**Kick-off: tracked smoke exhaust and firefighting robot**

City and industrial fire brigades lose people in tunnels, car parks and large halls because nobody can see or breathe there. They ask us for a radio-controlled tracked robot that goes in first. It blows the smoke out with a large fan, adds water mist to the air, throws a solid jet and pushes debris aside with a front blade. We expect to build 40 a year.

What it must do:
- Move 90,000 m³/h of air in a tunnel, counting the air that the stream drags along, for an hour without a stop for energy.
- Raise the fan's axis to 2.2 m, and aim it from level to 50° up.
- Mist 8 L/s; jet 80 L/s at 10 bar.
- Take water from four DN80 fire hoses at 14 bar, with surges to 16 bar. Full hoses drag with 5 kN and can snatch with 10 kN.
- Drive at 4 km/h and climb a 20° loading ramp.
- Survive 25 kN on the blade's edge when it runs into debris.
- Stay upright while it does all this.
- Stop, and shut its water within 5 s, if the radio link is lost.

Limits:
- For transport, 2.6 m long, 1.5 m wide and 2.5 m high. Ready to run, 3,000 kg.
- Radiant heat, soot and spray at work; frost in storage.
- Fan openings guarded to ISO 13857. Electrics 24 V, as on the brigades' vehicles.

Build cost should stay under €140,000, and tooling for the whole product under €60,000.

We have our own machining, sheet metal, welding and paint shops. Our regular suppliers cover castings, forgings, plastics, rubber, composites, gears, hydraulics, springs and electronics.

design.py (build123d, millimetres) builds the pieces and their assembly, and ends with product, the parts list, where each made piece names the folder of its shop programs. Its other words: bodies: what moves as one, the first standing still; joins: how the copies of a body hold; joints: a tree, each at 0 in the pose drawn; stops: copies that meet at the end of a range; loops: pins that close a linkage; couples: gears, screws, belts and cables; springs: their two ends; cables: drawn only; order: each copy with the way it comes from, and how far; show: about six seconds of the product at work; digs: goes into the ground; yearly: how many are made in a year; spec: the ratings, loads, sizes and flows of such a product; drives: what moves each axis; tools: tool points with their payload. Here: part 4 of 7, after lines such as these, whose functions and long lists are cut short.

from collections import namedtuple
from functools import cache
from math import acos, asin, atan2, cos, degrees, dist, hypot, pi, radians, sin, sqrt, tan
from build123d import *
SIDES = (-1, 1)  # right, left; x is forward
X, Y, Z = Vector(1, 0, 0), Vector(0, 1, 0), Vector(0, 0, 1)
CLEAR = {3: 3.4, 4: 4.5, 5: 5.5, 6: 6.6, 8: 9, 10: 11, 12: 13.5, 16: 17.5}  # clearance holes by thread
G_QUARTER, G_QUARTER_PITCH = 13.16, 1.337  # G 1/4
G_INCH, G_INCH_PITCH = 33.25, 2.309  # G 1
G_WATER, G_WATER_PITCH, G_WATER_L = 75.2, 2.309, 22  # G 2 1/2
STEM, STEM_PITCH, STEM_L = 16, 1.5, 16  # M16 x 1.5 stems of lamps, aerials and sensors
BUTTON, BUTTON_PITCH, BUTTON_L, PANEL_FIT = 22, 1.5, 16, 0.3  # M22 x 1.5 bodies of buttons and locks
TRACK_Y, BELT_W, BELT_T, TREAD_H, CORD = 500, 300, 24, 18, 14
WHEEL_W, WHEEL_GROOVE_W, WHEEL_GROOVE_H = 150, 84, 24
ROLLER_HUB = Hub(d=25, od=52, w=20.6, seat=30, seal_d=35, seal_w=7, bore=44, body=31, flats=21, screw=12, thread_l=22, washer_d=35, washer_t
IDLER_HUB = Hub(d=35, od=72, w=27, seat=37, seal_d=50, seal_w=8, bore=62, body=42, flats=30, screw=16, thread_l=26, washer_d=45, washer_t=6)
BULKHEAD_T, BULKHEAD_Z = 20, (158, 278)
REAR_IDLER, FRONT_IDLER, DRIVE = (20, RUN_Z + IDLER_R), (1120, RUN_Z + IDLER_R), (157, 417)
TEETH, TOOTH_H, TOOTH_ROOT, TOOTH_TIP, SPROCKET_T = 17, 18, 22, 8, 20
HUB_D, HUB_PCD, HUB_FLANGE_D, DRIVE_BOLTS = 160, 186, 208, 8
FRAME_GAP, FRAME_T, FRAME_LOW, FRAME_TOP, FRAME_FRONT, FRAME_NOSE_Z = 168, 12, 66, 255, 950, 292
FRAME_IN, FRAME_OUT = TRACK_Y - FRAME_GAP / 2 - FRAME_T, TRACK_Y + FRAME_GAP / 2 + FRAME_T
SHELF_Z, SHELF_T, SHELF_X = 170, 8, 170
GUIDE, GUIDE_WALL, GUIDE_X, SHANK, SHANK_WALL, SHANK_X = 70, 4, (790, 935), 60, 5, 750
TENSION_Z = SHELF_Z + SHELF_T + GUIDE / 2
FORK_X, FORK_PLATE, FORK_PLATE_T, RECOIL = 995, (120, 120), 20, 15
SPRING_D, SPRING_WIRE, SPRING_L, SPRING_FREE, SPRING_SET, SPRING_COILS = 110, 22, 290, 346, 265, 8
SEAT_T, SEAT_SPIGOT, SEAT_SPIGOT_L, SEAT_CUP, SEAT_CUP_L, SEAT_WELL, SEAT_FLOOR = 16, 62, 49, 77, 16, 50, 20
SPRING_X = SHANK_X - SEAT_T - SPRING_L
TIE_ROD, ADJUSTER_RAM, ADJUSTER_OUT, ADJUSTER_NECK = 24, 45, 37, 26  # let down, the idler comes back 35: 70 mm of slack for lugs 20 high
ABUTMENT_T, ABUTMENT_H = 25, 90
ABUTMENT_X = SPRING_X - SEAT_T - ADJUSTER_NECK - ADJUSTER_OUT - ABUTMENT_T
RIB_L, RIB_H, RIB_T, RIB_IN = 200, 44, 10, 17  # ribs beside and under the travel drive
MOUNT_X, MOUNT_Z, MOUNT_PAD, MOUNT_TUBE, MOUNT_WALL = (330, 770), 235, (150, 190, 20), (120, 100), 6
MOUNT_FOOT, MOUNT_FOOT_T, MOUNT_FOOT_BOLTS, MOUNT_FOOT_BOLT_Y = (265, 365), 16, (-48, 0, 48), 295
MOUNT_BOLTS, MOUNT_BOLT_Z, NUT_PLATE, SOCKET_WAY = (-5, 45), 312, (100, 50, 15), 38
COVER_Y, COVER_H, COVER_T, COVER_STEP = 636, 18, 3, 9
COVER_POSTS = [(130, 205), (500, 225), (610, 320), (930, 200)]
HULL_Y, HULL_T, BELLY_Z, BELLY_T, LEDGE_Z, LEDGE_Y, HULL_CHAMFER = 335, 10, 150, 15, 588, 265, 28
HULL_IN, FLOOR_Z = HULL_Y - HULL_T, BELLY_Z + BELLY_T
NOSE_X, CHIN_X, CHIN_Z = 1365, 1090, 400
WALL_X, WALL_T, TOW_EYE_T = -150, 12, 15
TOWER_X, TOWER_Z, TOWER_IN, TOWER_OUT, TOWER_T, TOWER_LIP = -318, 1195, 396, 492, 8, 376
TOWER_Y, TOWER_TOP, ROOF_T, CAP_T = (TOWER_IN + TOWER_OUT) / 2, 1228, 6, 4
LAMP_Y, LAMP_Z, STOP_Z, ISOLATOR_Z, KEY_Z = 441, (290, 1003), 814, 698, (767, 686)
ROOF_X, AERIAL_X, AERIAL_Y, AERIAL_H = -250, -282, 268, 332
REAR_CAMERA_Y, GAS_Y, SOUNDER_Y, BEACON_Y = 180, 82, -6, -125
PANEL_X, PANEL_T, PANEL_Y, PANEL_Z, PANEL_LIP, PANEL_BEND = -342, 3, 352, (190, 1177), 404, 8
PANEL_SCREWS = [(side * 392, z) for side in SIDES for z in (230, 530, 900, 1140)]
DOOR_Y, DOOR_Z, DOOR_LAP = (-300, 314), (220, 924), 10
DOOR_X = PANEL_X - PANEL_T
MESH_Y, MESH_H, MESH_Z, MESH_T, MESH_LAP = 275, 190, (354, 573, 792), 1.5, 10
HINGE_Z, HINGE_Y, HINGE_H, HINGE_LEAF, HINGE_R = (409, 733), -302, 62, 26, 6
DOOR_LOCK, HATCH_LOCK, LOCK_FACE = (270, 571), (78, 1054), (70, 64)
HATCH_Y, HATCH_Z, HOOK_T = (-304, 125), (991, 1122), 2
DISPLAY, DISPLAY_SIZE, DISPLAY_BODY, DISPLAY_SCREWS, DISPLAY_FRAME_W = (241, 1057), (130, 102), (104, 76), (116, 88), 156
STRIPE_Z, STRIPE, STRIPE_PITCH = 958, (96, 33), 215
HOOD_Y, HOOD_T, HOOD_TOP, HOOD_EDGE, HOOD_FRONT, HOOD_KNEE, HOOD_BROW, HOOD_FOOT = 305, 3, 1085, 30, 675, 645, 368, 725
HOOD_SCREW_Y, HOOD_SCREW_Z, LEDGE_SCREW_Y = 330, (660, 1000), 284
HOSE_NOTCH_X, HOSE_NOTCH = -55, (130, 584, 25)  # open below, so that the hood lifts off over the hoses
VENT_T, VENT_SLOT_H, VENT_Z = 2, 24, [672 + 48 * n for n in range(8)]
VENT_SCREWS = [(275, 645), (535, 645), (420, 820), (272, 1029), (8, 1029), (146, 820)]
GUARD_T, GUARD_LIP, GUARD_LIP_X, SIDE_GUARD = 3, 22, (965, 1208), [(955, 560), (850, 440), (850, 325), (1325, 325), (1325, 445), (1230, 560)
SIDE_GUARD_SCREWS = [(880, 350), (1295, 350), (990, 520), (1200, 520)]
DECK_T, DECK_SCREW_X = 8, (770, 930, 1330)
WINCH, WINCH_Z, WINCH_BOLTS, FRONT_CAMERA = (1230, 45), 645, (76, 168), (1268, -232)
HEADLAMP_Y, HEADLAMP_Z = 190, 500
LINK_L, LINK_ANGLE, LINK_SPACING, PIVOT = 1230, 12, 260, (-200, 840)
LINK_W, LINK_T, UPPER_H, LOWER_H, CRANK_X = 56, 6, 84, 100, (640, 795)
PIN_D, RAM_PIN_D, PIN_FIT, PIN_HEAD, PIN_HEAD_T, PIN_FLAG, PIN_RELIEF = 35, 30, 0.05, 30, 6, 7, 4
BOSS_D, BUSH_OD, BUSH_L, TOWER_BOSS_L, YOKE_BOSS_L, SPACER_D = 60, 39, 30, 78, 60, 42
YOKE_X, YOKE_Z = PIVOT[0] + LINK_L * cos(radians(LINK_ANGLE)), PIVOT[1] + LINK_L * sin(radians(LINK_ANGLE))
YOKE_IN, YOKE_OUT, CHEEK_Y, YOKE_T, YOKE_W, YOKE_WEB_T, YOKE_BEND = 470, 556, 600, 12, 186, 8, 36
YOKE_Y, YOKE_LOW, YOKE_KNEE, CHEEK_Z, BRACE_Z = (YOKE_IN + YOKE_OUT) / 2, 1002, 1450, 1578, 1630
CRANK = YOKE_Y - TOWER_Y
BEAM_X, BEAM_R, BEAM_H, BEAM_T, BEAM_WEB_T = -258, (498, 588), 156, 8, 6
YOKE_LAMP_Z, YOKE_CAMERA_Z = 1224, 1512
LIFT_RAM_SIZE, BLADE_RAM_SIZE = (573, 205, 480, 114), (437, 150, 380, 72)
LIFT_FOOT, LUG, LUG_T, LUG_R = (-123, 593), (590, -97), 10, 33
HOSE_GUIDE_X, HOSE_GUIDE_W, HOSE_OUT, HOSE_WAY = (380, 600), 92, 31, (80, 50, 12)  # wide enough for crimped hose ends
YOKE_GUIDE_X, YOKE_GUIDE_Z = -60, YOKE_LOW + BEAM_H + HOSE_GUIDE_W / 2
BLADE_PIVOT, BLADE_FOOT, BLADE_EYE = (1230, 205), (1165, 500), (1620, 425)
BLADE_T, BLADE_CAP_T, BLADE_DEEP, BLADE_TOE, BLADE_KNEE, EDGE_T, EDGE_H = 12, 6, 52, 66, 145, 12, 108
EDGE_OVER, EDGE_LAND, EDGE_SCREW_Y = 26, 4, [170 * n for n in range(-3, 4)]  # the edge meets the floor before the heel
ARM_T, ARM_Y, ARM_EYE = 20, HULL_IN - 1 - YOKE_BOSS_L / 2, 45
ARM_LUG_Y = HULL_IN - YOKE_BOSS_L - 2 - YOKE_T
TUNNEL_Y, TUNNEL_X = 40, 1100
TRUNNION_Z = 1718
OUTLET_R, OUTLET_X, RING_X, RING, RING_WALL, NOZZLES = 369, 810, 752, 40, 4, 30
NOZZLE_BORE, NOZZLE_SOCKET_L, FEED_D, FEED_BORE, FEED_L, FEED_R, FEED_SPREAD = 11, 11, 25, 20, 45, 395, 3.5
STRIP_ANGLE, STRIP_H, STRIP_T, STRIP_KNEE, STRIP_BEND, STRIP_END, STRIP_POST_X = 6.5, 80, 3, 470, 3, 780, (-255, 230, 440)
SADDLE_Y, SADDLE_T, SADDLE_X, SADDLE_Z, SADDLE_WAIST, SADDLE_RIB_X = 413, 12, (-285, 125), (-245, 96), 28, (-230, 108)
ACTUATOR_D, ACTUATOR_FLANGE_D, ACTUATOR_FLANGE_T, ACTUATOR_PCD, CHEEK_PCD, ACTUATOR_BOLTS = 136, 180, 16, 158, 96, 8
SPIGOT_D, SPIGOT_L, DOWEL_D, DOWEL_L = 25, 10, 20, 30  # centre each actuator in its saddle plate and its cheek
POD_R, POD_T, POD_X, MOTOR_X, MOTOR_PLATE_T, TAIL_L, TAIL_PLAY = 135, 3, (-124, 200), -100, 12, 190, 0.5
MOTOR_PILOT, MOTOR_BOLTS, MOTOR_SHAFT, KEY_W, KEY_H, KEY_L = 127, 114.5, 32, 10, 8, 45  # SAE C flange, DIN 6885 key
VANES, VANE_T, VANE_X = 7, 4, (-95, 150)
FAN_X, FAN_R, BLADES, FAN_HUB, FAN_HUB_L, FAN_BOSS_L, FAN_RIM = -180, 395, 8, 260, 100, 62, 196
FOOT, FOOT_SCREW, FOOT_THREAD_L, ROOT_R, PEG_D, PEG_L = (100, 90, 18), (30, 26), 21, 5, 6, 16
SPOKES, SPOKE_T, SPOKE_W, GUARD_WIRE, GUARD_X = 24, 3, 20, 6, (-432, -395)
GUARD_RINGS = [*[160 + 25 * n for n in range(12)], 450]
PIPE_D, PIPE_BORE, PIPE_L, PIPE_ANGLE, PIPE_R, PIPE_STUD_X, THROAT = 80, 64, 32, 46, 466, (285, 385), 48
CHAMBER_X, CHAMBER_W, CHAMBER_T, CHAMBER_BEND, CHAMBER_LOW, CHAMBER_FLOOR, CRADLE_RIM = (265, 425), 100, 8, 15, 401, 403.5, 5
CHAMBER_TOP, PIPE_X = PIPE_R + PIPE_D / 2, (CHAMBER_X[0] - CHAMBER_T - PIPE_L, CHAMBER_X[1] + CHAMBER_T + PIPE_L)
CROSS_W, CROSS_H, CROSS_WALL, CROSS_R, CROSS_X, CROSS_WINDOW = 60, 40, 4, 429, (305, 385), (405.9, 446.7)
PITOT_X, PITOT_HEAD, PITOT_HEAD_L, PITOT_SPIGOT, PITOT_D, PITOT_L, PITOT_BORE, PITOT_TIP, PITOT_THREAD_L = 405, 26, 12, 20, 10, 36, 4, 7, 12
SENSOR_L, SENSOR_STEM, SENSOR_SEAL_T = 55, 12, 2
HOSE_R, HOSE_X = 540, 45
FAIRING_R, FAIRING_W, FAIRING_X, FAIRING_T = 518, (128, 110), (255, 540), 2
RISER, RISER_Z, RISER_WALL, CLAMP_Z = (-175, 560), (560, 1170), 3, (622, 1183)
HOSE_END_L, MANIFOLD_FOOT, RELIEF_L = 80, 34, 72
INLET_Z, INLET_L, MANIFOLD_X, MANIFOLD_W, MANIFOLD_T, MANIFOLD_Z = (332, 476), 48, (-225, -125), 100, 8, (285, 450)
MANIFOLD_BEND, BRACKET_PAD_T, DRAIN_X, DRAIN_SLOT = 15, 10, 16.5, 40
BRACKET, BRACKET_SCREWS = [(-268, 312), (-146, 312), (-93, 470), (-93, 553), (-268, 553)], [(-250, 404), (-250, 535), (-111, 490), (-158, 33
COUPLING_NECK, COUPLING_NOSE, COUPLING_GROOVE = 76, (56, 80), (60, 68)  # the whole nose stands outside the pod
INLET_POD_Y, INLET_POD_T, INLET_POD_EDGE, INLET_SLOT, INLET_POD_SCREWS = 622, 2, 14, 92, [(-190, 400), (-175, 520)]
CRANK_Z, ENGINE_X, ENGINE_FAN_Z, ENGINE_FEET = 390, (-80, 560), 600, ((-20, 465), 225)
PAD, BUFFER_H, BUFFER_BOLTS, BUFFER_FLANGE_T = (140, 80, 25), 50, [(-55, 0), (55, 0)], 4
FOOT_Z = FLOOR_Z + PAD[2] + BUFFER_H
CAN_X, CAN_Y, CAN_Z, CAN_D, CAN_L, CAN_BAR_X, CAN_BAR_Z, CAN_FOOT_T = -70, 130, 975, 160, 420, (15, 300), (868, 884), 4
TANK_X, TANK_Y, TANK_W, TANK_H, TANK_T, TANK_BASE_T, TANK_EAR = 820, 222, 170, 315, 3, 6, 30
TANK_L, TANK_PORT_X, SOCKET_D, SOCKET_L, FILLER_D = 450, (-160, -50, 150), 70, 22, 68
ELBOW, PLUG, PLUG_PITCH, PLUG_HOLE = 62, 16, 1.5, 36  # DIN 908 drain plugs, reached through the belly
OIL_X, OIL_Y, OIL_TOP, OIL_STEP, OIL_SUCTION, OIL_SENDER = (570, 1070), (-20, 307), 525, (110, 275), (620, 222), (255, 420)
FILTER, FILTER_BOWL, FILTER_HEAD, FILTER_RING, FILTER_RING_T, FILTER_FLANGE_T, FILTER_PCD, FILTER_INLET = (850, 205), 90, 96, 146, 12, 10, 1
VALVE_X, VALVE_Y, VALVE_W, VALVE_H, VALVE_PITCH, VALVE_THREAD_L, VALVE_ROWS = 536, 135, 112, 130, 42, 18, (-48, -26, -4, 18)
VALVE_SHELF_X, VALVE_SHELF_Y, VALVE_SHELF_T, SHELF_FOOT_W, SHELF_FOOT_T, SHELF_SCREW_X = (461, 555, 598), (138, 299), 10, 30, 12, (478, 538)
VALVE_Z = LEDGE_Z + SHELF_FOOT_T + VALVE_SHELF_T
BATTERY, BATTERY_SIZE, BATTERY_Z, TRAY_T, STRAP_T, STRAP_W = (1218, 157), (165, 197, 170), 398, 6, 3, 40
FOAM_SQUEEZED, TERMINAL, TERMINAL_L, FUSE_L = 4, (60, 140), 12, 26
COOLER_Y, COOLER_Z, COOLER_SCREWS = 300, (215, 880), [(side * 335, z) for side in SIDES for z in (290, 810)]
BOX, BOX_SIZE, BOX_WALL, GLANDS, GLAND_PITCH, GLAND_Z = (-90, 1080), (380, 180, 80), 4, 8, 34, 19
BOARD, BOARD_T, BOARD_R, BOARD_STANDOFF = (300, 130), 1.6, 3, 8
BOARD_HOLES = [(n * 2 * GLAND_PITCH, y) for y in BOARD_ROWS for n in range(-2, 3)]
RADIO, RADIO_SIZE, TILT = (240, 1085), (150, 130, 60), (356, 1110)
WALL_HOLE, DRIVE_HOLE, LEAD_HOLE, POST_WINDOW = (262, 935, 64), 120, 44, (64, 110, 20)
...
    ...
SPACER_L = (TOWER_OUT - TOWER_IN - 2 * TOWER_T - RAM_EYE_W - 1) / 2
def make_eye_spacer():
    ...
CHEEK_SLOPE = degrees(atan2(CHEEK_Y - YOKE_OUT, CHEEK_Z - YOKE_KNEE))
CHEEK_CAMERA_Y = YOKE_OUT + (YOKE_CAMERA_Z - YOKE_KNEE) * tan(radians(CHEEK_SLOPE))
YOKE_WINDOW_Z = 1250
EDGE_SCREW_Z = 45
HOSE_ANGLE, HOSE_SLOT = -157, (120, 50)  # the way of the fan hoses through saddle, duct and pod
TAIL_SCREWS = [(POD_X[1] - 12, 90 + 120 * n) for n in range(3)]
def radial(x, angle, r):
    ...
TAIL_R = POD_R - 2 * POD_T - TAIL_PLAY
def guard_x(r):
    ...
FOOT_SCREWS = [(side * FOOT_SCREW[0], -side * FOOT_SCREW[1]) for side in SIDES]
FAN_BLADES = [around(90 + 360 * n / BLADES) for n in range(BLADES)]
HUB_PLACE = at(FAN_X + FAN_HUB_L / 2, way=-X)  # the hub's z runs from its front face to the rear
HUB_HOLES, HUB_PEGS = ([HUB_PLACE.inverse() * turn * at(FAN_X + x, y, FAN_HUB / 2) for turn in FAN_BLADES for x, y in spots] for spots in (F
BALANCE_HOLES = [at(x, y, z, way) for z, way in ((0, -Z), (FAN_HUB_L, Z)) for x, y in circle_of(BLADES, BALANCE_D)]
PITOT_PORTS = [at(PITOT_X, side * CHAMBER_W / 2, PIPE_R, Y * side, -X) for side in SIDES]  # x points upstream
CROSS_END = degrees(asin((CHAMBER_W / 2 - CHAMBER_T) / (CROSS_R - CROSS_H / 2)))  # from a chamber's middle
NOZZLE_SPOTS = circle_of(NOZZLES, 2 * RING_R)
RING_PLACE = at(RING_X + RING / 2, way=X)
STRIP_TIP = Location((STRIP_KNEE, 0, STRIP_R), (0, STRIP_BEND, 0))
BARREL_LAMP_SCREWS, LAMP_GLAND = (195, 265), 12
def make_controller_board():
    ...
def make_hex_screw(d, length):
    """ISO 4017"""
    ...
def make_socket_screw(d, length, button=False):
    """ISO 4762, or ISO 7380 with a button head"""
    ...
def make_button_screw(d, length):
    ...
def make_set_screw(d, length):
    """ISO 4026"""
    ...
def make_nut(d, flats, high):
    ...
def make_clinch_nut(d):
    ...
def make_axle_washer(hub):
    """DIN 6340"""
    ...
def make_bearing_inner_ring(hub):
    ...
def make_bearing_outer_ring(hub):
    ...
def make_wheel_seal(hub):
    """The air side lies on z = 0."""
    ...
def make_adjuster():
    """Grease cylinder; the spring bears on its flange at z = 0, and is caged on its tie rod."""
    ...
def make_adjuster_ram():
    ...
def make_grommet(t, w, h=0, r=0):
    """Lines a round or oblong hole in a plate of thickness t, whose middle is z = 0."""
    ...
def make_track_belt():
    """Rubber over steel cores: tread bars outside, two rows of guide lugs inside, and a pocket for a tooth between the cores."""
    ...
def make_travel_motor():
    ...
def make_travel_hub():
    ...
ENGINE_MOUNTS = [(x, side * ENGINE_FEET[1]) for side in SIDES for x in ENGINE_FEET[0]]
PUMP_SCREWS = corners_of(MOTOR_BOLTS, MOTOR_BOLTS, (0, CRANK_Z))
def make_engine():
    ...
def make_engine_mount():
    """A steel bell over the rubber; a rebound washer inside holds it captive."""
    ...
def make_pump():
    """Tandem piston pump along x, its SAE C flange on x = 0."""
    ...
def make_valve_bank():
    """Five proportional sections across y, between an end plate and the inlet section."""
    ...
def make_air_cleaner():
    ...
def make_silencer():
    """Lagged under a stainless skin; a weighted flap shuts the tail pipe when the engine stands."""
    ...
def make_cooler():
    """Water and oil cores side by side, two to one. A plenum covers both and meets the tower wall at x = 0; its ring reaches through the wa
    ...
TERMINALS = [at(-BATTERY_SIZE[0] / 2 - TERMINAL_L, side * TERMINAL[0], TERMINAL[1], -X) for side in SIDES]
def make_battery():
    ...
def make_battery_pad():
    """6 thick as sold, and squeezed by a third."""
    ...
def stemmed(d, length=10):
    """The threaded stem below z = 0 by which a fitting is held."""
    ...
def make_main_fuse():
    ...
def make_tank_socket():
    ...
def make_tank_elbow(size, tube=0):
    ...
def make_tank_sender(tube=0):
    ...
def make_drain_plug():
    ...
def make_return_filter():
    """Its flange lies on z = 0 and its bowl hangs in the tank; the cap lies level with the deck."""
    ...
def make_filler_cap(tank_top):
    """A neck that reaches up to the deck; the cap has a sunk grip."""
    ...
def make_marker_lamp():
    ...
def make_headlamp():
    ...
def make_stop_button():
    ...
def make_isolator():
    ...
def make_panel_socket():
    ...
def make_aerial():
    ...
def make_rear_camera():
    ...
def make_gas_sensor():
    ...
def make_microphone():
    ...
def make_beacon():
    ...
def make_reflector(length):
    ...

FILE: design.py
def make_display():
    with BuildPart() as display:
        block(*[(-size / 2, size / 2) for size in DISPLAY_SIZE], (0, 9), 4)
        block(*[(-size / 2, size / 2) for size in DISPLAY_BODY], (-28, 0), 3)
        block((-54, 54), (-40, 40), (8, 9), mode=Mode.SUBTRACT)
        drill(4, 7, *[at(x, y) for x, y in corners_of(*DISPLAY_SCREWS)])
    return display.part


def make_lock_housing():
    with BuildPart() as housing:
        block(*[(-size / 2, size / 2) for size in LOCK_FACE], (0, 6), 4)
        drill(34, 2, at(0, 0, 6))
        rod(18, (0, 0, 0), Z, 6)
        block((-1, 1), (-5, 5), (2, 6), mode=Mode.SUBTRACT)
        stemmed(BUTTON, BUTTON_L)
        drill(8.1, 12, at(0, 0, -16))
    return housing.part


def make_lock_tongue():
    grip = -2 * PANEL_T - 0.4
    with BuildPart() as tongue:
        with BuildSketch(Plane.XZ):
            outline((-10, -19.1), (24, -19.1), (24, grip - 3), (46, grip - 3), (46, grip), (21, grip), (21, -16.1), (-10, -16.1))
        extrude(amount=9, both=True)
        rod(8, (0, 0, -17), Z, 12)
    return tongue.part


HINGE_X = DOOR_X - HINGE_R


def hinge_leaf(way, foot, knuckles):
    """One leaf of a die-cast surface hinge whose pin stands on the z axis."""
    with BuildPart() as leaf:
        block((1, foot), (way * (HINGE_R + 0.3), way * HINGE_LEAF), (-HINGE_H / 2, HINGE_H / 2))
        for low, high in knuckles:
            rod(2 * HINGE_R - 1, (0, 0, low), Z, high - low)
            block((1, HINGE_R - 1), (0, way * 8), (low, high))
        rod(5 if way < 0 else 5.1, (0, 0, -HINGE_H / 2), Z, HINGE_H, Mode.ADD if way < 0 else Mode.SUBTRACT)
        drill(CLEAR[5], 10, *[at(0, y - HINGE_Y, z - HINGE_Z[0], X) for y, z in HINGE_SCREWS[way > 0][:2]])
    return leaf.part


def make_hinge_fixed_leaf():
    return hinge_leaf(-1, HINGE_R + PANEL_T, [(-HINGE_H / 2, -14.1), (14.1, HINGE_H / 2)])


def make_hinge_moving_leaf():
    return hinge_leaf(1, HINGE_R, [(-14, 14)])


WINCH_H, DRUM_D, DRUM_W = WINCH_Z - LEDGE_Z - DECK_T, 38, 134
TIE_BAR, HOOK_EYE = (36, 34), (32, -48)


def make_winch_frame():
    """Electric winch along y: gearbox, two cheeks with tie bars, contactor box and motor."""
    with BuildPart() as winch:
        for side in SIDES:
            block((-50, 50), (side * 72, side * 96), (0, WINCH_H + 42), 8, Axis.Y)
            rod(14, (side * TIE_BAR[0], -72, WINCH_H + TIE_BAR[1]), Y, 144)
        block((-50, 50), (-96, 96), (0, 6))
        block((-30, 18), (-100, 60), (WINCH_H + 36, WINCH_H + 52), 5, Axis.Y)
        with Locations(at(0, 96, WINCH_H, Y)):
            add(turned((0, 0), (45, 0), (45, 75, 18), (0, 75)))
        with Locations(at(0, -96, WINCH_H, -Y)):
            add(turned((0, 0), (37, 0), (37, 95, 8), (0, 95)))
        drill(20.1, 90, at(0, 0, WINCH_H, Y))
        drill(8, 16, *[at(x, y) for x, y in corners_of(*WINCH_BOLTS)])
    return winch.part


def make_winch_drum():
    half = [(0, 88), (10, 88), (10, 71.8), (34, 71.8), (34, DRUM_W / 2), (DRUM_D / 2, DRUM_W / 2)]
    return turned(*half, *[(r, -z) for r, z in half[::-1]])


def make_winch_rope():
    """Wound in, two layers deep."""
    return sleeve(DRUM_D + 26, DRUM_D, DRUM_W, 1)


def make_winch_hook():
    """Stowed on the winch's front tie bar, which is the y axis."""
    with BuildPart() as hook:
        with BuildSketch(Plane.XZ):
            Circle(15)
            outline((0, 12), (0, -12), (HOOK_EYE[0] - 6, HOOK_EYE[1]), (HOOK_EYE[0] + 6, HOOK_EYE[1] + 6))
            with Locations(HOOK_EYE):
                Circle(13)
            holes(14, (0, 0), HOOK_EYE)
        extrude(amount=5, both=True)
    return hook.part


def make_riser_clamp():
    """Pipe clamp with a stud; z points away from the post."""
    reach = RISER[1] - TOWER_OUT
    with BuildPart() as clamp:
        rod(PIPE_D + 10, (0, -11, reach), Y, 22)
        rod(22, (0, 0, 0), Z, reach - 40)
        block((40, 62), (-11, 11), (reach - 7, reach + 7), 3)
        rod(PIPE_D, (0, -12, reach), Y, 24, Mode.SUBTRACT)
        block((0, 63), (-12, 12), (reach - 1, reach + 1), mode=Mode.SUBTRACT)
        rod(6, (53, 0, reach - 10), Z, 20)
        stemmed(8, TOWER_T)
    return clamp.part


def union_nut(*body):
    """A water fitting with a G 2 1/2 female thread from z = 0; body continues its half section."""
    return turned((G_WATER / 2, G_WATER_L), (G_WATER / 2, 0), (44, 0), (44, G_WATER_L + 6), *body, (PIPE_BORE / 2, G_WATER_L))


def make_inlet_coupling():
    """The male half; the hose's half goes over the nose and latches in the groove."""
    (root, tip), (near, far), neck, nose = COUPLING_NOSE, COUPLING_GROOVE, COUPLING_NECK / 2, PIPE_D / 2
    return union_nut((neck, G_WATER_L + 6), (neck, root), (nose, root), (nose, near), (nose - 4, near), (nose - 4, far), (nose, far), (nose, tip - 3),
                     (nose - 3, tip), (PIPE_BORE / 2, tip))


def make_drain_cock():
    """Drawn shut, its lever across the body."""
    with BuildPart() as cock:
        with BuildSketch():
            RegularPolygon(10, 6, major_radius=False)
        extrude(amount=34)
        rod(9, (0, 0, 22), Y, 16)
        block((-6, 16), (14, 18), (17, 27), 3, Axis.Y)
        stemmed(G_QUARTER, MANIFOLD_T)
        drill(8, 8, at(0, 0, 34))
    return cock.part


def make_relief_valve():
    """Drawn shut; it blows off sideways, inside the pod."""
    with BuildPart() as valve:
        with BuildSketch():
            RegularPolygon(20.5, 6, major_radius=False)
        extrude(amount=14)
        add(turned((0, 14), (19, 14), (19, RELIEF_L, 4), (0, RELIEF_L)))
        stemmed(G_INCH, MANIFOLD_T)
        drill(25, 16, at(0, 0, -MANIFOLD_T))
        drill(18, 20, at(0, 0, 26, X))
    return valve.part


VALVE_MOTOR = ((-5, 40), (35, 100), (36, 90))


def valve_motor(side):
    """The gear motor of a water valve, beside its body."""
    x, y, z = VALVE_MOTOR
    block(x, (side * y[0], side * y[1]), z, 6, Axis.Y)


def make_jet_nozzle():
    """Drawn wide open; its motor runs a balanced slide that narrows and shuts the throat."""
    with BuildPart() as nozzle:
        add(union_nut((47, 34), (47, 88), (43, 92), (43, 196, 5), (THROAT / 2 + 2, 196), (THROAT / 2, 150), (PIPE_BORE / 2, 60)))
        valve_motor(-1)
    return nozzle.part


def make_hose_end():
    return union_nut((41, G_WATER_L + 6), (41, HOSE_END_L), (PIPE_BORE / 2, HOSE_END_L))


STRAINER_L, TAIL_PITCH, TAIL_DROP = 125, 48, 30


def make_mist_strainer():
    """With a motor valve, drawn open. It ends in two hose tails; x points away from the barrel."""
    with BuildPart() as strainer:
        add(union_nut((40, 34), (40, 88), (0, 88), (0, 82), (16, 82), (16, 44), (PIPE_BORE / 2, 44)))
        block((-TAIL_DROP - 16, -16), (-40, 40), (58, 88), 12)
        block((-TAIL_DROP - 10, 0), (-30, 30), (64, 82), 6, mode=Mode.SUBTRACT)
        valve_motor(1)
        for side in SIDES:
            rod(FEED_D, (-TAIL_DROP, side * TAIL_PITCH / 2, 84), Z, STRAINER_L - 84)
            rod(FEED_BORE, (-TAIL_DROP, side * TAIL_PITCH / 2, 70), Z, STRAINER_L, Mode.SUBTRACT)
    return strainer.part


def make_hose_elbow():
    """Cranked swivel with a motor valve, from the barrel pipe at z = 0 back to the hose; x points away from the barrel."""
    start, out = G_WATER_L + 8, HOSE_R - PIPE_R
    end = PIPE_X[0] + G_WATER_L - HOSE_X
    with BuildPart() as elbow:
        with BuildLine() as path:
            knee = TangentArc((0, 0, start), (out / 2, 0, (start + end - 30) / 2), tangent=Z)
            TangentArc(knee @ 1, (out, 0, end - 30), tangent=knee % 1)
        with BuildSketch(Plane.XY.offset(start)):
            Circle(41)
            Circle(PIPE_BORE / 2, mode=Mode.SUBTRACT)
        sweep(path=path.line)
        add(union_nut((44, start), (PIPE_BORE / 2, start)))
        with Locations((out, 0, end - 30)):
            add(sleeve(90, PIPE_BORE, 30, 2))
        for side in SIDES:
            with BuildSketch(Plane((out - 34, side * 34, end - 42), X, (0, side, 0))):
                RegularPolygon(33, 7)
            extrude(amount=52)
    return elbow.part


def make_mist_nozzle():
    with BuildPart() as nozzle:
        with BuildSketch():
            RegularPolygon(8.5, 6, major_radius=False)
        extrude(amount=9)
        rod(11, (0, 0, 9), Z, 4)
        stemmed(G_QUARTER, 9)
        drill(3, 14, at())
    return nozzle.part


def make_pressure_sensor():
    with BuildPart() as sensor:
        with BuildSketch():
            RegularPolygon(9.5, 6, major_radius=False)
        extrude(amount=8)
        add(turned((0, 8), (9, 8), (9, SENSOR_L - 12), (6, SENSOR_L - 12), (6, SENSOR_L), (0, SENSOR_L)))
        stemmed(G_QUARTER, SENSOR_STEM)
    return sensor.part


def make_sensor_seal():
    return sleeve(20.6, 13.7, SENSOR_SEAL_T, 0.1)


def make_hose_nipple():
    return sleeve(FEED_D, FEED_BORE, FEED_L)


def make_nozzle_socket():
    return sleeve(18, G_QUARTER, NOZZLE_SOCKET_L)


LID_SCREWS = corners_of(BOX_SIZE[0] - 18, BOX_SIZE[1] - 18)
GLAND_X = [(n - GLANDS / 2 + 0.5) * GLAND_PITCH for n in range(GLANDS)]


def make_control_box():
    """Die-cast enclosure on z = 0. Its sockets point to +y; their leads are plugged into the board on the bench, and the looms screw on from outside."""
    (w, h, deep), t = BOX_SIZE, BOX_WALL
    with BuildPart() as box:
        block((-w / 2, w / 2), (-h / 2, h / 2), (0, deep), 8)
        block((t - w / 2, w / 2 - t), (t - h / 2, h / 2 - t), (t, deep), 4, mode=Mode.SUBTRACT)
        for x, y in LID_SCREWS:
            rod(14, (x, y, 0), Z, deep)
        for x, y in BOARD_HOLES:
            rod(7, (x, y, 0), Z, t + BOARD_STANDOFF)
        for y, z in BOX_SCREWS:
            block((y - BOX[0] - 14, y - BOX[0] + 14), (z - BOX[1] - 12, z - BOX[1] + 12), (0, t), 4)
        for x in GLAND_X:
            rod(24, (x, h / 2 - 1, GLAND_Z), Y, 22)
        drill(13, 30, *[at(x, h / 2, GLAND_Z, Y) for x in GLAND_X])
        drill(4, 14, *[at(x, y, deep) for x, y in LID_SCREWS])
        drill(3, 8, *[at(x, y, t + BOARD_STANDOFF) for x, y in BOARD_HOLES])
        drill(CLEAR[6], t + 1, *[at(y - BOX[0], z - BOX[1]) for y, z in BOX_SCREWS])
    return box.part


def make_control_box_lid():
    with BuildPart() as lid:
        block(*[(-size / 2, size / 2) for size in BOX_SIZE[:2]], (0, 6), 8)
        drill(CLEAR[4], 7, *[at(x, y) for x, y in LID_SCREWS])
    return lid.part


def make_radio():
    w, h, deep = RADIO_SIZE
    with BuildPart() as radio:
        block((-w / 2, w / 2), (-h / 2, h / 2), (0, deep), 8)
        block((-20, 20), (-h / 2 - 22, h / 2 + 22), (0, BOX_WALL), 5)
        drill(CLEAR[6], BOX_WALL + 1, *[at(0, z - RADIO[1]) for y, z in RADIO_SCREWS])
    return radio.part


def make_tilt_sensor():
    with BuildPart() as sensor:
        block((-20, 20), (-24, 24), (0, 22), 5)
        block((-12, 12), (-44, 44), (0, BOX_WALL), 5)
        drill(CLEAR[6], BOX_WALL + 1, *[at(0, z - TILT[1]) for y, z in TILT_SCREWS])
    return sensor.part


# ---------------------------------------------------------------- where the copies stand; right-hand copies come first

HERE, UPRIGHT, FLIP = Location(), Location((0, 0, 0), (90, 0, 0)), Location((0, 0, 0), (180, 0, 0))


def both(y, x=0, z=0):
    """The same piece moved to each side."""
    return [Location((x, side * y, z)) for side in SIDES]


def outward(y, spots, way=1):
    """Places on each side at the spots (x, z), pointing away from the middle, or toward it."""
    return [at(x, side * y, z, Y * side * way) for side in SIDES for x, z in spots]


def axles_of(hub):
    """The middles of the axles of one kind; x points along the slot."""
    return [at(x, side * TRACK_Y, z, Y, X.rotate(Axis.Y, -way)) for side in SIDES for (x, z), way, kind in zip(AXLES, AXLE_WAYS, HUBS) if kind == hub]


def at_axle_ends(hub, reach, way=1):
    return [axle * at(0, 0, end * reach, Z * end * way) for axle in axles_of(hub) for end in SIDES]


def bearings_of(hub):
    return at_axle_ends(hub, bearing_y(hub))


def seals_of(hub):
    return at_axle_ends(hub, WHEEL_W / 2 - 1, -1)


def collars_of(hub):
    return at_axle_ends(hub, bearing_y(hub) + hub.w)


def washers_of(hub):
    return at_axle_ends(hub, FRAME_GAP / 2 + FRAME_T)


def screws_of(hub):
    return at_axle_ends(hub, FRAME_GAP / 2 + FRAME_T + hub.washer_t)


def on_wall(x, spots, way):
    return [at(x, y, z, way) for y, z in spots]


def on_top(z, spots, way=Z):
    return [at(x, y, z, way) for x, y in spots]


TRACK_AXIS = lambda x, way=X: [at(x, side * TRACK_Y, TENSION_Z, way, Y * side) for side in SIDES]
SPRING_SEATS = [at(SPRING_X + SPRING_L, side * TRACK_Y, TENSION_Z, X, Z) for side in SIDES]
RIB_ROOT = (MOUNT_X[0] - MOUNT_TUBE[0] / 2, MOUNT_Z + MOUNT_TUBE[1] / 2)  # the rear outrigger's upper rear corner

DRIVE_RIBS = [at(x, side * FRAME_IN, z, way.cross(Y * -side), way) for side in SIDES
              for x, z, way in ((RIB_ROOT[0] + RIB_IN, RIB_ROOT[1], Z), (RIB_ROOT[0], RIB_ROOT[1] - RIB_IN, -X))]
DRIVE_SCREWS_AT = outward(FRAME_IN, circle_of(DRIVE_BOLTS, HUB_PCD, DRIVE), -1)
SPROCKET_SCREWS_AT = outward(TRACK_Y + SPROCKET_T / 2, circle_of(DRIVE_BOLTS, HUB_PCD, DRIVE))
MOUNT_SCREWS_AT, BELLY_SCREWS_AT = outward(HULL_Y + MOUNT_PAD[2], MOUNT_SCREWS), on_top(BELLY_Z - MOUNT_FOOT_T, BELLY_SCREWS, -Z)
COVER_SCREWS_AT = outward(COVER_Y + COVER_H, COVER_POSTS)
TRACK_REFLECTORS = [(277 + 189 * n, 155) for n in range(5)]

FUEL_TANK = at(TANK_X, -TANK_Y, FLOOR_Z + TANK_BASE_T)
TANK_PORTS = [*[FUEL_TANK * at(x, 0, TANK_H + SOCKET_L) for x in TANK_PORT_X], at(OIL_SUCTION[0], OIL_Y[0] - SOCKET_L, OIL_SUCTION[1], -Y),
              at(OIL_X[0] - SOCKET_L, *OIL_SENDER, -X), at(*FILLERS[1], OIL_TOP + SOCKET_L)]  # elbow, sender and filler of each tank
TANK_SOCKETS = [port * at(0, 0, -SOCKET_L) for port in TANK_PORTS]
TANK_SCREWS_AT = [*[FUEL_TANK * at(x, y) for x, y in TANK_SCREWS], *on_top(OIL_LOW, OIL_TANK_SCREWS)]
FILTER_AT, PUMP, VALVE_BANK = at(*FILTER, OIL_TOP + FILTER_RING_T), at(ENGINE_X[1], 0, CRANK_Z), at(VALVE_X, 0, VALVE_Z)
BUFFERS = on_top(FLOOR_Z + PAD[2], ENGINE_MOUNTS)
STRAP_POSTS = [at(x, side * BATTERY[1], BATTERY_Z) for side in SIDES for x, y in STRAP_SCREWS]
BATTERIES = both(BATTERY[1], BATTERY[0], BATTERY_Z)
POLES = [battery * terminal for battery in BATTERIES for terminal in TERMINALS]  # plus, the two ends of the link, minus
BATTERY_PADS = [battery * pad for battery in BATTERIES for side in SIDES for pad in (
    at(side * 50, 0, BATTERY_SIZE[2] + FOAM_SQUEEZED, -Z, Y), *[at(*(way * side * (size / 2 + FOAM_SQUEEZED) + Z * (BATTERY_SIZE[2] - 12)), way * -side)
                                                                for way, size in zip((X, Y), BATTERY_SIZE)])]
STRAP_SCREWS_AT = [post * at(0, 0, COVER_POST_L + STRAP_T) for post in STRAP_POSTS]
CONTROL_BOX = at(WALL_X - WALL_T, *BOX, -X)
BOARD_PLACE = CONTROL_BOX * at(0, 0, BOX_WALL + BOARD_STANDOFF)
ROOF_Z, DECK_Z = TOWER_Z + ROOF_T, LEDGE_Z + DECK_T
MARKER_LAMPS = [*[at(TOWER_X, side * LAMP_Y, z, -X, Z) for side in SIDES for z in LAMP_Z], *[at(YOKE_X, side * YOKE_OUT, YOKE_LAMP_Z, Y * side, Z) for side in SIDES]]
BUTTONS = [(-LAMP_Y, STOP_Z), (LAMP_Y, STOP_Z), (-LAMP_Y, ISOLATOR_Z)]
WALL_GROMMETS = on_wall(WALL_X - WALL_T / 2, [(side * WALL_HOLE[0], WALL_HOLE[1]) for side in SIDES], X)
POST_GROMMETS, RAM_GROMMETS = (outward(TOWER_IN + TOWER_T / 2, spots, -1) for spots in (POST_WINDOWS[1:], [RAM_WINDOW_AT]))
HULL_GROMMETS, YOKE_GROMMETS = outward(HULL_Y - HULL_T / 2, [DRIVE]), outward(YOKE_IN + YOKE_T / 2, [(YOKE_X, YOKE_WINDOW_Z)], -1)
HOOD_EDGINGS = [at(HOSE_NOTCH_X, side * (HOOD_Y - HOOD_T / 2), LEDGE_Z, -Y) for side in SIDES]
LOUVRE_NUTS = outward(HOOD_Y - HOOD_T, VENT_SCREWS, -1)
HOOD_PANEL_SCREWS = panel_screws(-1) + panel_screws(1)
HOOD_NUTS = [screw * at(0, 0, -2 * HOOD_T, -Z) for screw in HOOD_PANEL_SCREWS]
WINCH_HOOK = Location((WINCH[0] + TIE_BAR[0], WINCH[1], WINCH_Z + TIE_BAR[1]))
LOCKS = on_wall(DOOR_X, [DOOR_LOCK, HATCH_LOCK], -X)
HINGES = [Location((HINGE_X, HINGE_Y, z)) for z in HINGE_Z]
STRIPES = lambda shift: [at(PANEL_X, n * STRIPE_PITCH + shift * STRIPE[0] / 2 + 5, STRIPE_Z, -X) for n in (-1, 0, 1)]
HOOD_SCREWS_AT = [*on_wall(WALL_X + HOOD_T, [(side * HOOD_SCREW_Y, z) for side in SIDES for z in HOOD_SCREW_Z], X),
                  *on_top(LEDGE_Z + HOOD_T, [(HOOD_FOOT_X, side * LEDGE_SCREW_Y) for side in SIDES])]
VENT_SCREWS_AT, SIDE_GUARD_SCREWS_AT = outward(HOOD_Y + VENT_T, VENT_SCREWS), outward(HULL_Y + GUARD_T, SIDE_GUARD_SCREWS)
BRACKET_SCREWS_AT = outward(TOWER_OUT + BRACKET_PAD_T + MANIFOLD_T, BRACKET_SCREWS)
DRAIN_COCKS = [at(MANIFOLD_X[0] + DRAIN_X, side * RISER[1], MANIFOLD_Z[0] - MANIFOLD_T, -Z, X * -side) for side in SIDES]
INLETS = lambda x: [at(x, side * RISER[1], z, -X) for side in SIDES for z in INLET_Z]
HOSE_ENDS = both(RISER[1], RISER[0], RISER_Z[1] + INLET_L - G_WATER_L)

LINK_AXES = [Location((x, side * TOWER_Y, z), (0, -LINK_ANGLE, 0)) for x, z in PIVOTS for side in SIDES]  # lower right, lower left, upper right, upper left
LINKS = [axis if n % 2 else axis * FLIP for n, axis in enumerate(LINK_AXES)]
LINK_SIDES = lambda links: [link * Location((0, y, 0)) for link in links for y in (-LINK_W / 2, LINK_W / 2 - LINK_T)]
LINK_BUSHES = [link * at(x, y + end * length / 2, 0, Y * -end) for link in LINKS
               for x, y, length in ((0, 0, TOWER_BOSS_L), (LINK_L, CRANK, YOKE_BOSS_L)) for end in SIDES]
HOSE_GUIDES = [*[LINKS[n] * at(x, -LINK_W / 2, 0, -Y) for n in (0, 2, 3) for x in HOSE_GUIDE_X], *outward(YOKE_IN, [(YOKE_X + YOKE_GUIDE_X, YOKE_GUIDE_Z)], -1)]
ARM_BUSHES = [at(BLADE_PIVOT[0], side * ARM_Y + end * YOKE_BOSS_L / 2, BLADE_PIVOT[1], Y * -end) for side in SIDES for end in SIDES]
LIFT_RAMS = [aimed(LIFT_FOOT, LIFT_EYE, side * TOWER_Y) for side in SIDES]
BLADE_RAM = aimed(BLADE_FOOT, BLADE_EYE)
LIFT_OUT, BLADE_OUT = dist(LIFT_FOOT, LIFT_EYE) - LIFT_RAM_SIZE[0], dist(BLADE_FOOT, BLADE_EYE) - BLADE_RAM_SIZE[0]
TOWER_PINS = [at(x, side * TOWER_OUT, z, Y * side) for x, z in PIVOTS for side in SIDES]
YOKE_PINS_AT = [*[at(x, side * YOKE_OUT, z, Y * side) for x, z in YOKE_PINS for side in SIDES], *outward(ARM_LUG_Y, [BLADE_PIVOT], -1)]
FOOT_PINS = [*outward(TOWER_OUT, [LIFT_FOOT]), at(BLADE_FOOT[0], TUNNEL_Y + TOWER_T, BLADE_FOOT[1], Y)]
ROD_PINS = [*[axis * at(LUG[0], side * LINK_W / 2, LUG[1], Y * side) for axis, side in zip(LINK_AXES, SIDES)], at(BLADE_EYE[0], LINK_W / 2, BLADE_EYE[1], Y)]
FLAG_SCREWS_AT = [pin * at(d / 2 + PIN_FLAG, 0, PIN_HEAD_T) for d, pins in ((PIN_D, TOWER_PINS + YOKE_PINS_AT), (RAM_PIN_D, FOOT_PINS + ROD_PINS)) for pin in pins]
EYE_SPACERS = [at(x, y + end * (TUNNEL_Y - SPACER_L), z, Y * end) for (x, z), y in ((LIFT_FOOT, -TOWER_Y), (LIFT_FOOT, TOWER_Y), (BLADE_FOOT, 0)) for end in SIDES]
YOKE = Location((YOKE_X, 0, 0))
BEAM = Location((YOKE_X + BEAM_X, 0, YOKE_LOW))
SIDE_CAMERAS = [at(YOKE_X, side * CHEEK_CAMERA_Y, YOKE_CAMERA_Z, (0, side * cos(radians(CHEEK_SLOPE)), -sin(radians(CHEEK_SLOPE)))) for side in SIDES]
CHEEK_SCREWS_AT = outward(CHEEK_Y, circle_of(ACTUATOR_BOLTS, CHEEK_PCD, (YOKE_X, TRUNNION_Z)))
CHEEK_DOWELS = outward(CHEEK_Y - DOWEL_L, [(YOKE_X, TRUNNION_Z)])
EDGE_SCREWS_AT = [BLADE * EDGE * at(EDGE_T, y, EDGE_SCREW_Z, X) for y in EDGE_SCREW_Y]

ACTUATORS = [at(YOKE_X, side * (SADDLE_Y + SADDLE_T), TRUNNION_Z, Y * side, X * side) for side in SIDES]
ACTUATOR_SCREWS_AT = [actuator * at(x, y, ACTUATOR_FLANGE_T - 10) for actuator in ACTUATORS for x, y in circle_of(ACTUATOR_BOLTS, ACTUATOR_PCD)]
FAN_MOTOR = BARREL * at(MOTOR_X, way=-X)
FAN_HUB_AT = BARREL * HUB_PLACE
FAN_BLADES_AT = [BARREL * turn * Location((FAN_X, 0, 0)) for turn in FAN_BLADES]
FOOT_SCREWS_AT = [blade * at(x, y, FAN_HUB / 2 + FOOT[2]) for blade in FAN_BLADES_AT for x, y in FOOT_SCREWS]
PEGS_AT = [FAN_HUB_AT * hole * at(0, 0, -PEG_L / 2) for hole in HUB_PEGS]
BALANCE_SCREWS_AT = [FAN_HUB_AT * hole for hole in BALANCE_HOLES[::BLADES]]
MOTOR_SCREWS_AT = [FAN_MOTOR * at(x, y, MOTOR_PLATE_T) for x, y in corners_of(MOTOR_BOLTS, MOTOR_BOLTS)]
VANES_AT = [BARREL * around(HOSE_ANGLE + 360 * (n + 0.5) / VANES) for n in range(VANES)]
SPOKES_AT = [BARREL * around(360 * n / SPOKES) for n in range(SPOKES)]
GUARD_RING_AT = [BARREL * at(guard_x(r) + 1, way=X) for r in GUARD_RINGS]
on_barrel = lambda spots, r: [BARREL * radial(x, angle, r) for x, angle in spots]
STRIPS = [BARREL * around(angle) for angle in (180 - STRIP_ANGLE, STRIP_ANGLE)]
BARREL_LAMPS = [strip * STRIP_TIP * at(0, 0, STRIP_T) for strip in STRIPS]
BARREL_LAMP_SCREWS_AT = [lamp * at(x, 0, 10) for lamp in BARREL_LAMPS for x in BARREL_LAMP_SCREWS]
LAMP_NUTS = [lamp * at(x, 0, -STRIP_T, -Z) for lamp in BARREL_LAMPS for x in BARREL_LAMP_SCREWS]
TAIL_NUTS = [place * FLIP for place in on_barrel(TAIL_SCREWS, TAIL_R - 0.08)]
PIPES = [BARREL * around(angle) for angle in (180 - PIPE_ANGLE, PIPE_ANGLE)]
on_pipes = lambda xs, r: [pipe * at(x, 0, r) for pipe in PIPES for x in xs]
POD_SCREWS_AT = outward(INLET_POD_Y, INLET_POD_SCREWS) + on_pipes(PIPE_STUD_X, FAIRING_R)
CRADLES, CHAMBER_FLOORS = on_pipes((CHAMBER_X[0] - CHAMBER_T, CHAMBER_X[1]), 0), on_pipes([sum(CHAMBER_X) / 2], CHAMBER_FLOOR)
BARREL_PIPES = [pipe * at(x + end * CHAMBER_T, 0, PIPE_R, X * end) for pipe in PIPES for x, end in zip(CHAMBER_X, SIDES)]
CROSS_TUBES = [BARREL * at(x, way=X, across=(0, *polar(1, PIPE_ANGLE + CROSS_END))) for x in CROSS_X]
PITOT_TUBES = [PIPES[1] * port for port in PITOT_PORTS]
SENSOR_SEALS = [tube * at(0, 0, PITOT_HEAD_L) for tube in PITOT_TUBES]
PRESSURE_SENSORS = [seal * at(0, 0, SENSOR_SEAL_T) for seal in SENSOR_SEALS]
PIPE_FRONTS = [pipe * at(PIPE_X[1] - G_WATER_L, 0, PIPE_R, X, Z) for pipe in PIPES]
ELBOWS = [pipe * at(PIPE_X[0] + G_WATER_L, 0, PIPE_R, -X, Z) for pipe in PIPES]
MIST_RING = BARREL * RING_PLACE
NOZZLE_SOCKETS = [MIST_RING * at(x, y, RING / 2) for x, y in NOZZLE_SPOTS]


def placed(piece, places):
    return [place * piece for place in places]


if __name__ == "__main__":
    assembly = Compound(children=[
        HERE * make_belly(),  # Belly-1
        HERE * make_right_hull_side(),  # Right hull side-1
        HERE * make_left_hull_side(),  # Left hull side-1
        Location((WALL_X, 0, 0)) * make_tower_wall(),  # Tower wall-1
        Location((0, 0, TOWER_Z)) * make_tower_roof(),  # Tower roof-1
        HERE * make_right_post(),  # Right post-1
        HERE * make_left_post(),  # Left post-1
        *placed(make_post_inner_plate(), both(TOWER_IN + TOWER_T / 2)),  # Post inner plate
        *placed(make_post_cap(), both(TOWER_Y)),  # Post cap
        *placed(make_post_web(), [aimed((-146, 290), (-20, 562), side * TOWER_Y) for side in SIDES]),  # Post web
        HERE * make_tow_eye(),  # Tow eye-1
        *placed(make_tunnel_web(), both(TUNNEL_Y + TOWER_T / 2)),  # Tunnel web
        *placed(make_arm_lug(), both(ARM_LUG_Y + YOKE_T / 2)),  # Arm lug
        *placed(make_eye_spacer(), EYE_SPACERS),  # Eye spacer
        *placed(make_engine_pad(), on_top(FLOOR_Z, ENGINE_MOUNTS)),  # Engine pad
        *placed(make_battery_tray(), [at(0, side * BATTERY[1], BATTERY_Z - TRAY_T / 2, Z * side) for side in SIDES]),  # Battery tray
        *placed(make_grommet(WALL_T, WALL_HOLE[2]), WALL_GROMMETS),  # Wall grommet
        *placed(make_grommet(TOWER_T, *POST_WINDOW), POST_GROMMETS),  # Post grommet
        *placed(make_grommet(TOWER_T, *RAM_WINDOW), RAM_GROMMETS),  # Ram grommet
        *placed(make_grommet(HULL_T, DRIVE_HOLE), HULL_GROMMETS),  # Hull grommet

        *placed(make_frame_inner_plate(), both(FRAME_IN + FRAME_T / 2)),  # Frame inner plate
        *placed(make_frame_outer_plate(), both(FRAME_OUT - FRAME_T / 2)),  # Frame outer plate
        *placed(make_frame_shelf(), both(TRACK_Y, 0, SHELF_Z)),  # Frame shelf
        *placed(make_abutment(), both(TRACK_Y, ABUTMENT_X, TENSION_Z)),  # Abutment
        *placed(make_fork_guide(), TRACK_AXIS(GUIDE_X[0])),  # Fork guide
        *placed(make_guide_bulkhead(), [at(x, side * TRACK_Y) for side in SIDES for x in (GUIDE_X[0], GUIDE_X[1] - BULKHEAD_T)]),  # Guide bulkhead
        *placed(make_outrigger(), outward(HULL_Y + MOUNT_PAD[2], [(x, MOUNT_Z) for x in MOUNT_X])),  # Outrigger
        *placed(make_outrigger_pad(), [at(x, side * (HULL_Y + MOUNT_PAD[2] / 2)) for side in SIDES for x in MOUNT_X]),  # Outrigger pad
        *placed(make_outrigger_foot(), [at(x, 0, BELLY_Z, across=X * side) for side in SIDES for x in MOUNT_X]),  # Outrigger foot
        *placed(make_nut_plate(), outward(HULL_IN, [(x + sum(MOUNT_BOLTS) / 2, MOUNT_BOLT_Z) for x in MOUNT_X], -1)),  # Nut plate
        *placed(make_drive_rib(), DRIVE_RIBS),  # Drive rib
        *placed(make_hex_screw(16, 45), MOUNT_SCREWS_AT),  # Outrigger screw
        *placed(make_hex_screw(16, 30), BELLY_SCREWS_AT),  # Belly screw
        *placed(make_cover_post(), outward(FRAME_OUT, COVER_POSTS) + STRAP_POSTS),  # Cover post
        *placed(make_idler(), outward(TRACK_Y, AXLES[:2])),  # Idler
        *placed(make_roller(), outward(TRACK_Y, AXLES[2:])),  # Roller
        *placed(make_axle(), axles_of(ROLLER_HUB)),  # Axle
        *placed(make_bearing_inner_ring(ROLLER_HUB), bearings_of(ROLLER_HUB)),  # Bearing inner ring
        *placed(make_bearing_outer_ring(ROLLER_HUB), bearings_of(ROLLER_HUB)),  # Bearing outer ring
        *placed(make_wheel_seal(ROLLER_HUB), seals_of(ROLLER_HUB)),  # Wheel seal
        *placed(make_axle_collar(), collars_of(ROLLER_HUB)),  # Axle collar
        *placed(make_axle_washer(ROLLER_HUB), washers_of(ROLLER_HUB)),  # Axle washer
        *placed(make_hex_screw(12, 25), screws_of(ROLLER_HUB)),  # Axle screw
        *placed(make_idler_axle(), axles_of(IDLER_HUB)),  # Idler axle
        *placed(make_bearing_inner_ring(IDLER_HUB), bearings_of(IDLER_HUB)),  # Idler bearing inner ring
        *placed(make_bearing_outer_ring(IDLER_HUB), bearings_of(IDLER_HUB)),  # Idler bearing outer ring
        *placed(make_wheel_seal(IDLER_HUB), seals_of(IDLER_HUB)),  # Idler seal
        *placed(make_idler_collar(), collars_of(IDLER_HUB)),  # Idler collar
        *placed(make_axle_washer(IDLER_HUB), washers_of(IDLER_HUB)),  # Idler washer
        *placed(make_hex_screw(16, 30), screws_of(IDLER_HUB)),  # Idler screw
        *placed(make_idler_fork(), both(TRACK_Y)),  # Idler fork
        *placed(make_fork_plate(), both(TRACK_Y, FORK_X, FORK_Z[1] - FORK_PLATE[1] / 2)),  # Fork plate
        *placed(make_fork_shank(), TRACK_AXIS(SHANK_X)),  # Fork shank
        *placed(make_spring_seat(), SPRING_SEATS),  # Spring seat
        *placed(make_set_screw(8, 25), [seat * SEAT_SCREW for seat in SPRING_SEATS]),  # Seat screw
        *placed(make_recoil_spring(), TRACK_AXIS(SPRING_X)),  # Recoil spring
        *placed(make_adjuster(), TRACK_AXIS(SPRING_X)),  # Adjuster
        *placed(make_adjuster_ram(), TRACK_AXIS(ABUTMENT_X + ABUTMENT_T)),  # Adjuster ram
        *placed(make_nut(TIE_ROD, 36, 21.5), [seat * at(0, 0, SEAT_FLOOR - SEAT_SPIGOT_L) for seat in SPRING_SEATS]),  # Adjuster nut
        *placed(make_hex_screw(12, 45), TRACK_AXIS(ABUTMENT_X, -X)),  # Abutment screw
        *placed(make_travel_motor(), outward(FRAME_IN + FRAME_T, [DRIVE])),  # Travel motor
        *placed(make_travel_hub(), outward(FRAME_IN + FRAME_T, [DRIVE])),  # Travel hub
        *placed(make_socket_screw(12, 25), DRIVE_SCREWS_AT),  # Drive screw
        *placed(make_sprocket(), [place * UPRIGHT for place in both(TRACK_Y, *DRIVE)]),  # Sprocket
        *placed(make_socket_screw(12, 35), SPROCKET_SCREWS_AT),  # Sprocket screw
        *placed(make_track_belt(), [place * UPRIGHT for place in both(TRACK_Y)]),  # Track belt

        at(0, -COVER_Y, 0, -Y) * make_right_track_cover(),  # Right track cover-1
        at(0, COVER_Y, 0, Y) * make_left_track_cover(),  # Left track cover-1
        *placed(make_button_screw(8, 16), COVER_SCREWS_AT),  # Cover screw
        *placed(make_reflector(STRIPE[0]), outward(COVER_Y + COVER_H, TRACK_REFLECTORS) + STRIPES(1)),  # Red reflector
        *placed(make_reflector(STRIPE[0]), STRIPES(-1)),  # White reflector

        at(TANK_X, -TANK_Y, FLOOR_Z) * make_tank_base(),  # Tank base-1
        FUEL_TANK * make_tank_hoop(),  # Tank hoop-1
        *placed(make_tank_side(), [FUEL_TANK * side for side in both((TANK_W - TANK_T) / 2)]),  # Tank side
        at(0, 0, FLOOR_Z) * make_oil_tank_base(),  # Oil tank base-1
        HERE * make_oil_tank_hoop(),  # Oil tank hoop-1
        HERE * make_oil_tank_wall(),  # Oil tank wall-1
        at(*FILTER, OIL_TOP) * make_filter_ring(),  # Filter ring-1
        *placed(make_tank_socket(), TANK_SOCKETS),  # Tank socket
        TANK_PORTS[0] * make_tank_elbow(36, 22),  # Fuel elbow-1
        TANK_PORTS[1] * make_tank_sender(16),  # Fuel sender-1
        TANK_PORTS[2] * make_filler_cap(FLOOR_Z + TANK_BASE_T + TANK_H),  # Filler cap-1
        TANK_PORTS[3] * make_tank_elbow(ELBOW),  # Suction elbow-1
        TANK_PORTS[4] * make_tank_sender(),  # Oil sender-1
        TANK_PORTS[5] * make_filler_cap(OIL_TOP),  # Oil filler cap-1
        FILTER_AT * make_return_filter(),  # Return filter-1
        *placed(make_socket_screw(8, 20), [FILTER_AT * at(x, y, FILTER_FLANGE_T) for x, y in FILTER_SCREWS]),  # Filter screw
        *placed(make_drain_plug(), [at(TANK_X, side * TANK_Y, FLOOR_Z, -Z) for side in SIDES]),  # Drain plug
        *placed(make_hex_screw(10, 20), TANK_SCREWS_AT),  # Tank screw
        *placed(make_engine_mount(), BUFFERS),  # Engine mount
        *placed(make_socket_screw(10, 25), [buffer * at(x, y, BUFFER_FLANGE_T) for buffer in BUFFERS for x, y in BUFFER_BOLTS]),  # Mount screw
        HERE * make_engine(),  # Engine-1
        *placed(make_hex_screw(12, 30), on_top(FOOT_Z + 16, ENGINE_MOUNTS)),  # Engine screw
        PUMP * make_pump(),  # Pump-1
        *placed(make_socket_screw(12, 40), on_wall(ENGINE_X[1] + 20, PUMP_SCREWS, X)),  # Pump screw
        at(0, 0, VALVE_Z) * make_valve_shelf(),  # Valve shelf-1
        *placed(make_shelf_foot(), both(LEDGE_SCREW_Y, sum(SHELF_SCREW_X) / 2, LEDGE_Z)),  # Shelf foot
        *placed(make_socket_screw(8, 35), on_top(VALVE_Z, SHELF_SCREWS)),  # Shelf screw
        VALVE_BANK * make_valve_bank(),  # Valve bank-1
        *placed(make_socket_screw(10, 25), on_top(VALVE_Z - VALVE_SHELF_T, VALVE_SCREWS, -Z)),  # Valve screw
        Location((0, -CAN_Y, CAN_Z)) * make_air_cleaner(),  # Air cleaner-1
        Location((0, CAN_Y, CAN_Z)) * make_silencer(),  # Silencer-1
        *placed(make_hex_screw(8, 16), on_top(CAN_BAR_Z[1] + CAN_FOOT_T, CAN_SCREWS)),  # Can screw
        Location((WALL_X - WALL_T, 0, 0)) * make_cooler(),  # Cooler-1
        *placed(make_hex_screw(8, 12), on_wall(WALL_X - WALL_T - 4, COOLER_SCREWS, -X)),  # Wall screw
        *placed(make_battery(), BATTERIES),  # Battery
        POLES[0] * make_main_fuse(),  # Main fuse-1
        *placed(make_battery_pad(), BATTERY_PADS),  # Battery pad
        *placed(make_battery_strap(), both(BATTERY[1], BATTERY[0], BATTERY_Z + COVER_POST_L)),  # Battery strap
        *placed(make_hex_screw(8, 16), STRAP_SCREWS_AT),  # Strap screw
        CONTROL_BOX * make_control_box(),  # Control box-1
        BOARD_PLACE * make_controller_board(),  # Controller board-1
        *placed(make_socket_screw(3, 8), [BOARD_PLACE * at(x, y, BOARD_T) for x, y in BOARD_HOLES]),  # Board screw
        CONTROL_BOX * at(0, 0, BOX_SIZE[2]) * make_control_box_lid(),  # Control box lid-1
        *placed(make_socket_screw(4, 16), [CONTROL_BOX * at(x, y, BOX_SIZE[2] + 6) for x, y in LID_SCREWS]),  # Lid screw
        at(WALL_X - WALL_T, *RADIO, -X) * make_radio(),  # Radio-1
        at(WALL_X - WALL_T, *TILT, -X) * make_tilt_sensor(),  # Tilt sensor-1
        *placed(make_button_screw(6, 12), on_wall(WALL_X - WALL_T - BOX_WALL, BOX_SCREWS + RADIO_SCREWS + TILT_SCREWS, -X)),  # Box screw
        *placed(make_aerial(), on_top(ROOF_Z, ROOF_STEMS[:2])),  # Aerial
        at(ROOF_X, REAR_CAMERA_Y, ROOF_Z) * make_rear_camera(),  # Rear camera-1
        at(ROOF_X, GAS_Y, ROOF_Z) * make_gas_sensor(),  # Gas sensor-1
        at(ROOF_X, SOUNDER_Y, ROOF_Z) * make_microphone(),  # Microphone-1
        at(ROOF_X, BEACON_Y, ROOF_Z) * make_beacon(),  # Beacon-1
        *placed(make_nut(STEM, 24, 8), on_top(TOWER_Z, ROOF_STEMS, -Z) + on_top(LEDGE_Z, [FRONT_CAMERA], -Z)),  # Stem nut
        *placed(make_marker_lamp(), MARKER_LAMPS),  # Marker lamp
        *placed(make_stop_button(), on_wall(TOWER_X, BUTTONS[:2], -X)),  # Stop button
        at(TOWER_X, *BUTTONS[2], -X) * make_isolator(),  # Isolator-1
        *placed(make_nut(BUTTON, 27, 6), on_wall(TOWER_X + TOWER_T, BUTTONS, X)),  # Button nut
        *placed(make_panel_socket(), on_wall(TOWER_X, [(side * LAMP_Y, z) for side, z in zip(SIDES, KEY_Z)], -X)),  # Service socket
        *placed(make_headlamp(), on_wall(NOSE_X, [(side * HEADLAMP_Y, HEADLAMP_Z) for side in SIDES], X)),  # Headlamp

        HERE * make_rear_panel(),  # Rear panel-1
        *placed(make_button_screw(6, 10), on_wall(TOWER_X - PANEL_T, PANEL_SCREWS, -X)),  # Panel screw
        Location((DOOR_X, 0, 0)) * make_door(),  # Door-1
        *placed(make_mesh_panel(), [at(PANEL_X, 0, z, X) for z in MESH_Z[::2]]),  # Mesh panel
        at(PANEL_X, 0, MESH_Z[1], X) * make_lock_mesh_panel(),  # Lock mesh panel-1
        *placed(make_hinge_fixed_leaf(), HINGES),  # Hinge fixed leaf
        *placed(make_hinge_moving_leaf(), HINGES),  # Hinge moving leaf
        *placed(make_button_screw(5, 16), on_wall(HINGE_X + 1, HINGE_SCREWS[0], -X)),  # Hinge screw
        *placed(make_button_screw(5, 12), on_wall(HINGE_X + 1, HINGE_SCREWS[1], -X)),  # Door screw
        *placed(make_clinch_nut(5), on_wall(PANEL_X + PANEL_T, HINGE_SCREWS[0], X) + on_wall(PANEL_X, HINGE_SCREWS[1], X)),  # Hinge nut
        Location((DOOR_X, 0, 0)) * make_hatch(),  # Hatch-1
        Location((PANEL_X, 0, 0)) * make_hatch_frame(),  # Hatch frame-1
        at(PANEL_X, HATCH_Y[0] + DOOR_LAP, sum(HATCH_Z) / 2, X) * make_hatch_hook(),  # Hatch hook-1
        *placed(make_lock_housing(), LOCKS),  # Lock housing
        *placed(make_nut(BUTTON, 27, 6), on_wall(PANEL_X, [DOOR_LOCK, HATCH_LOCK], X)),  # Lock nut
        *placed(make_lock_tongue(), LOCKS),  # Lock tongue
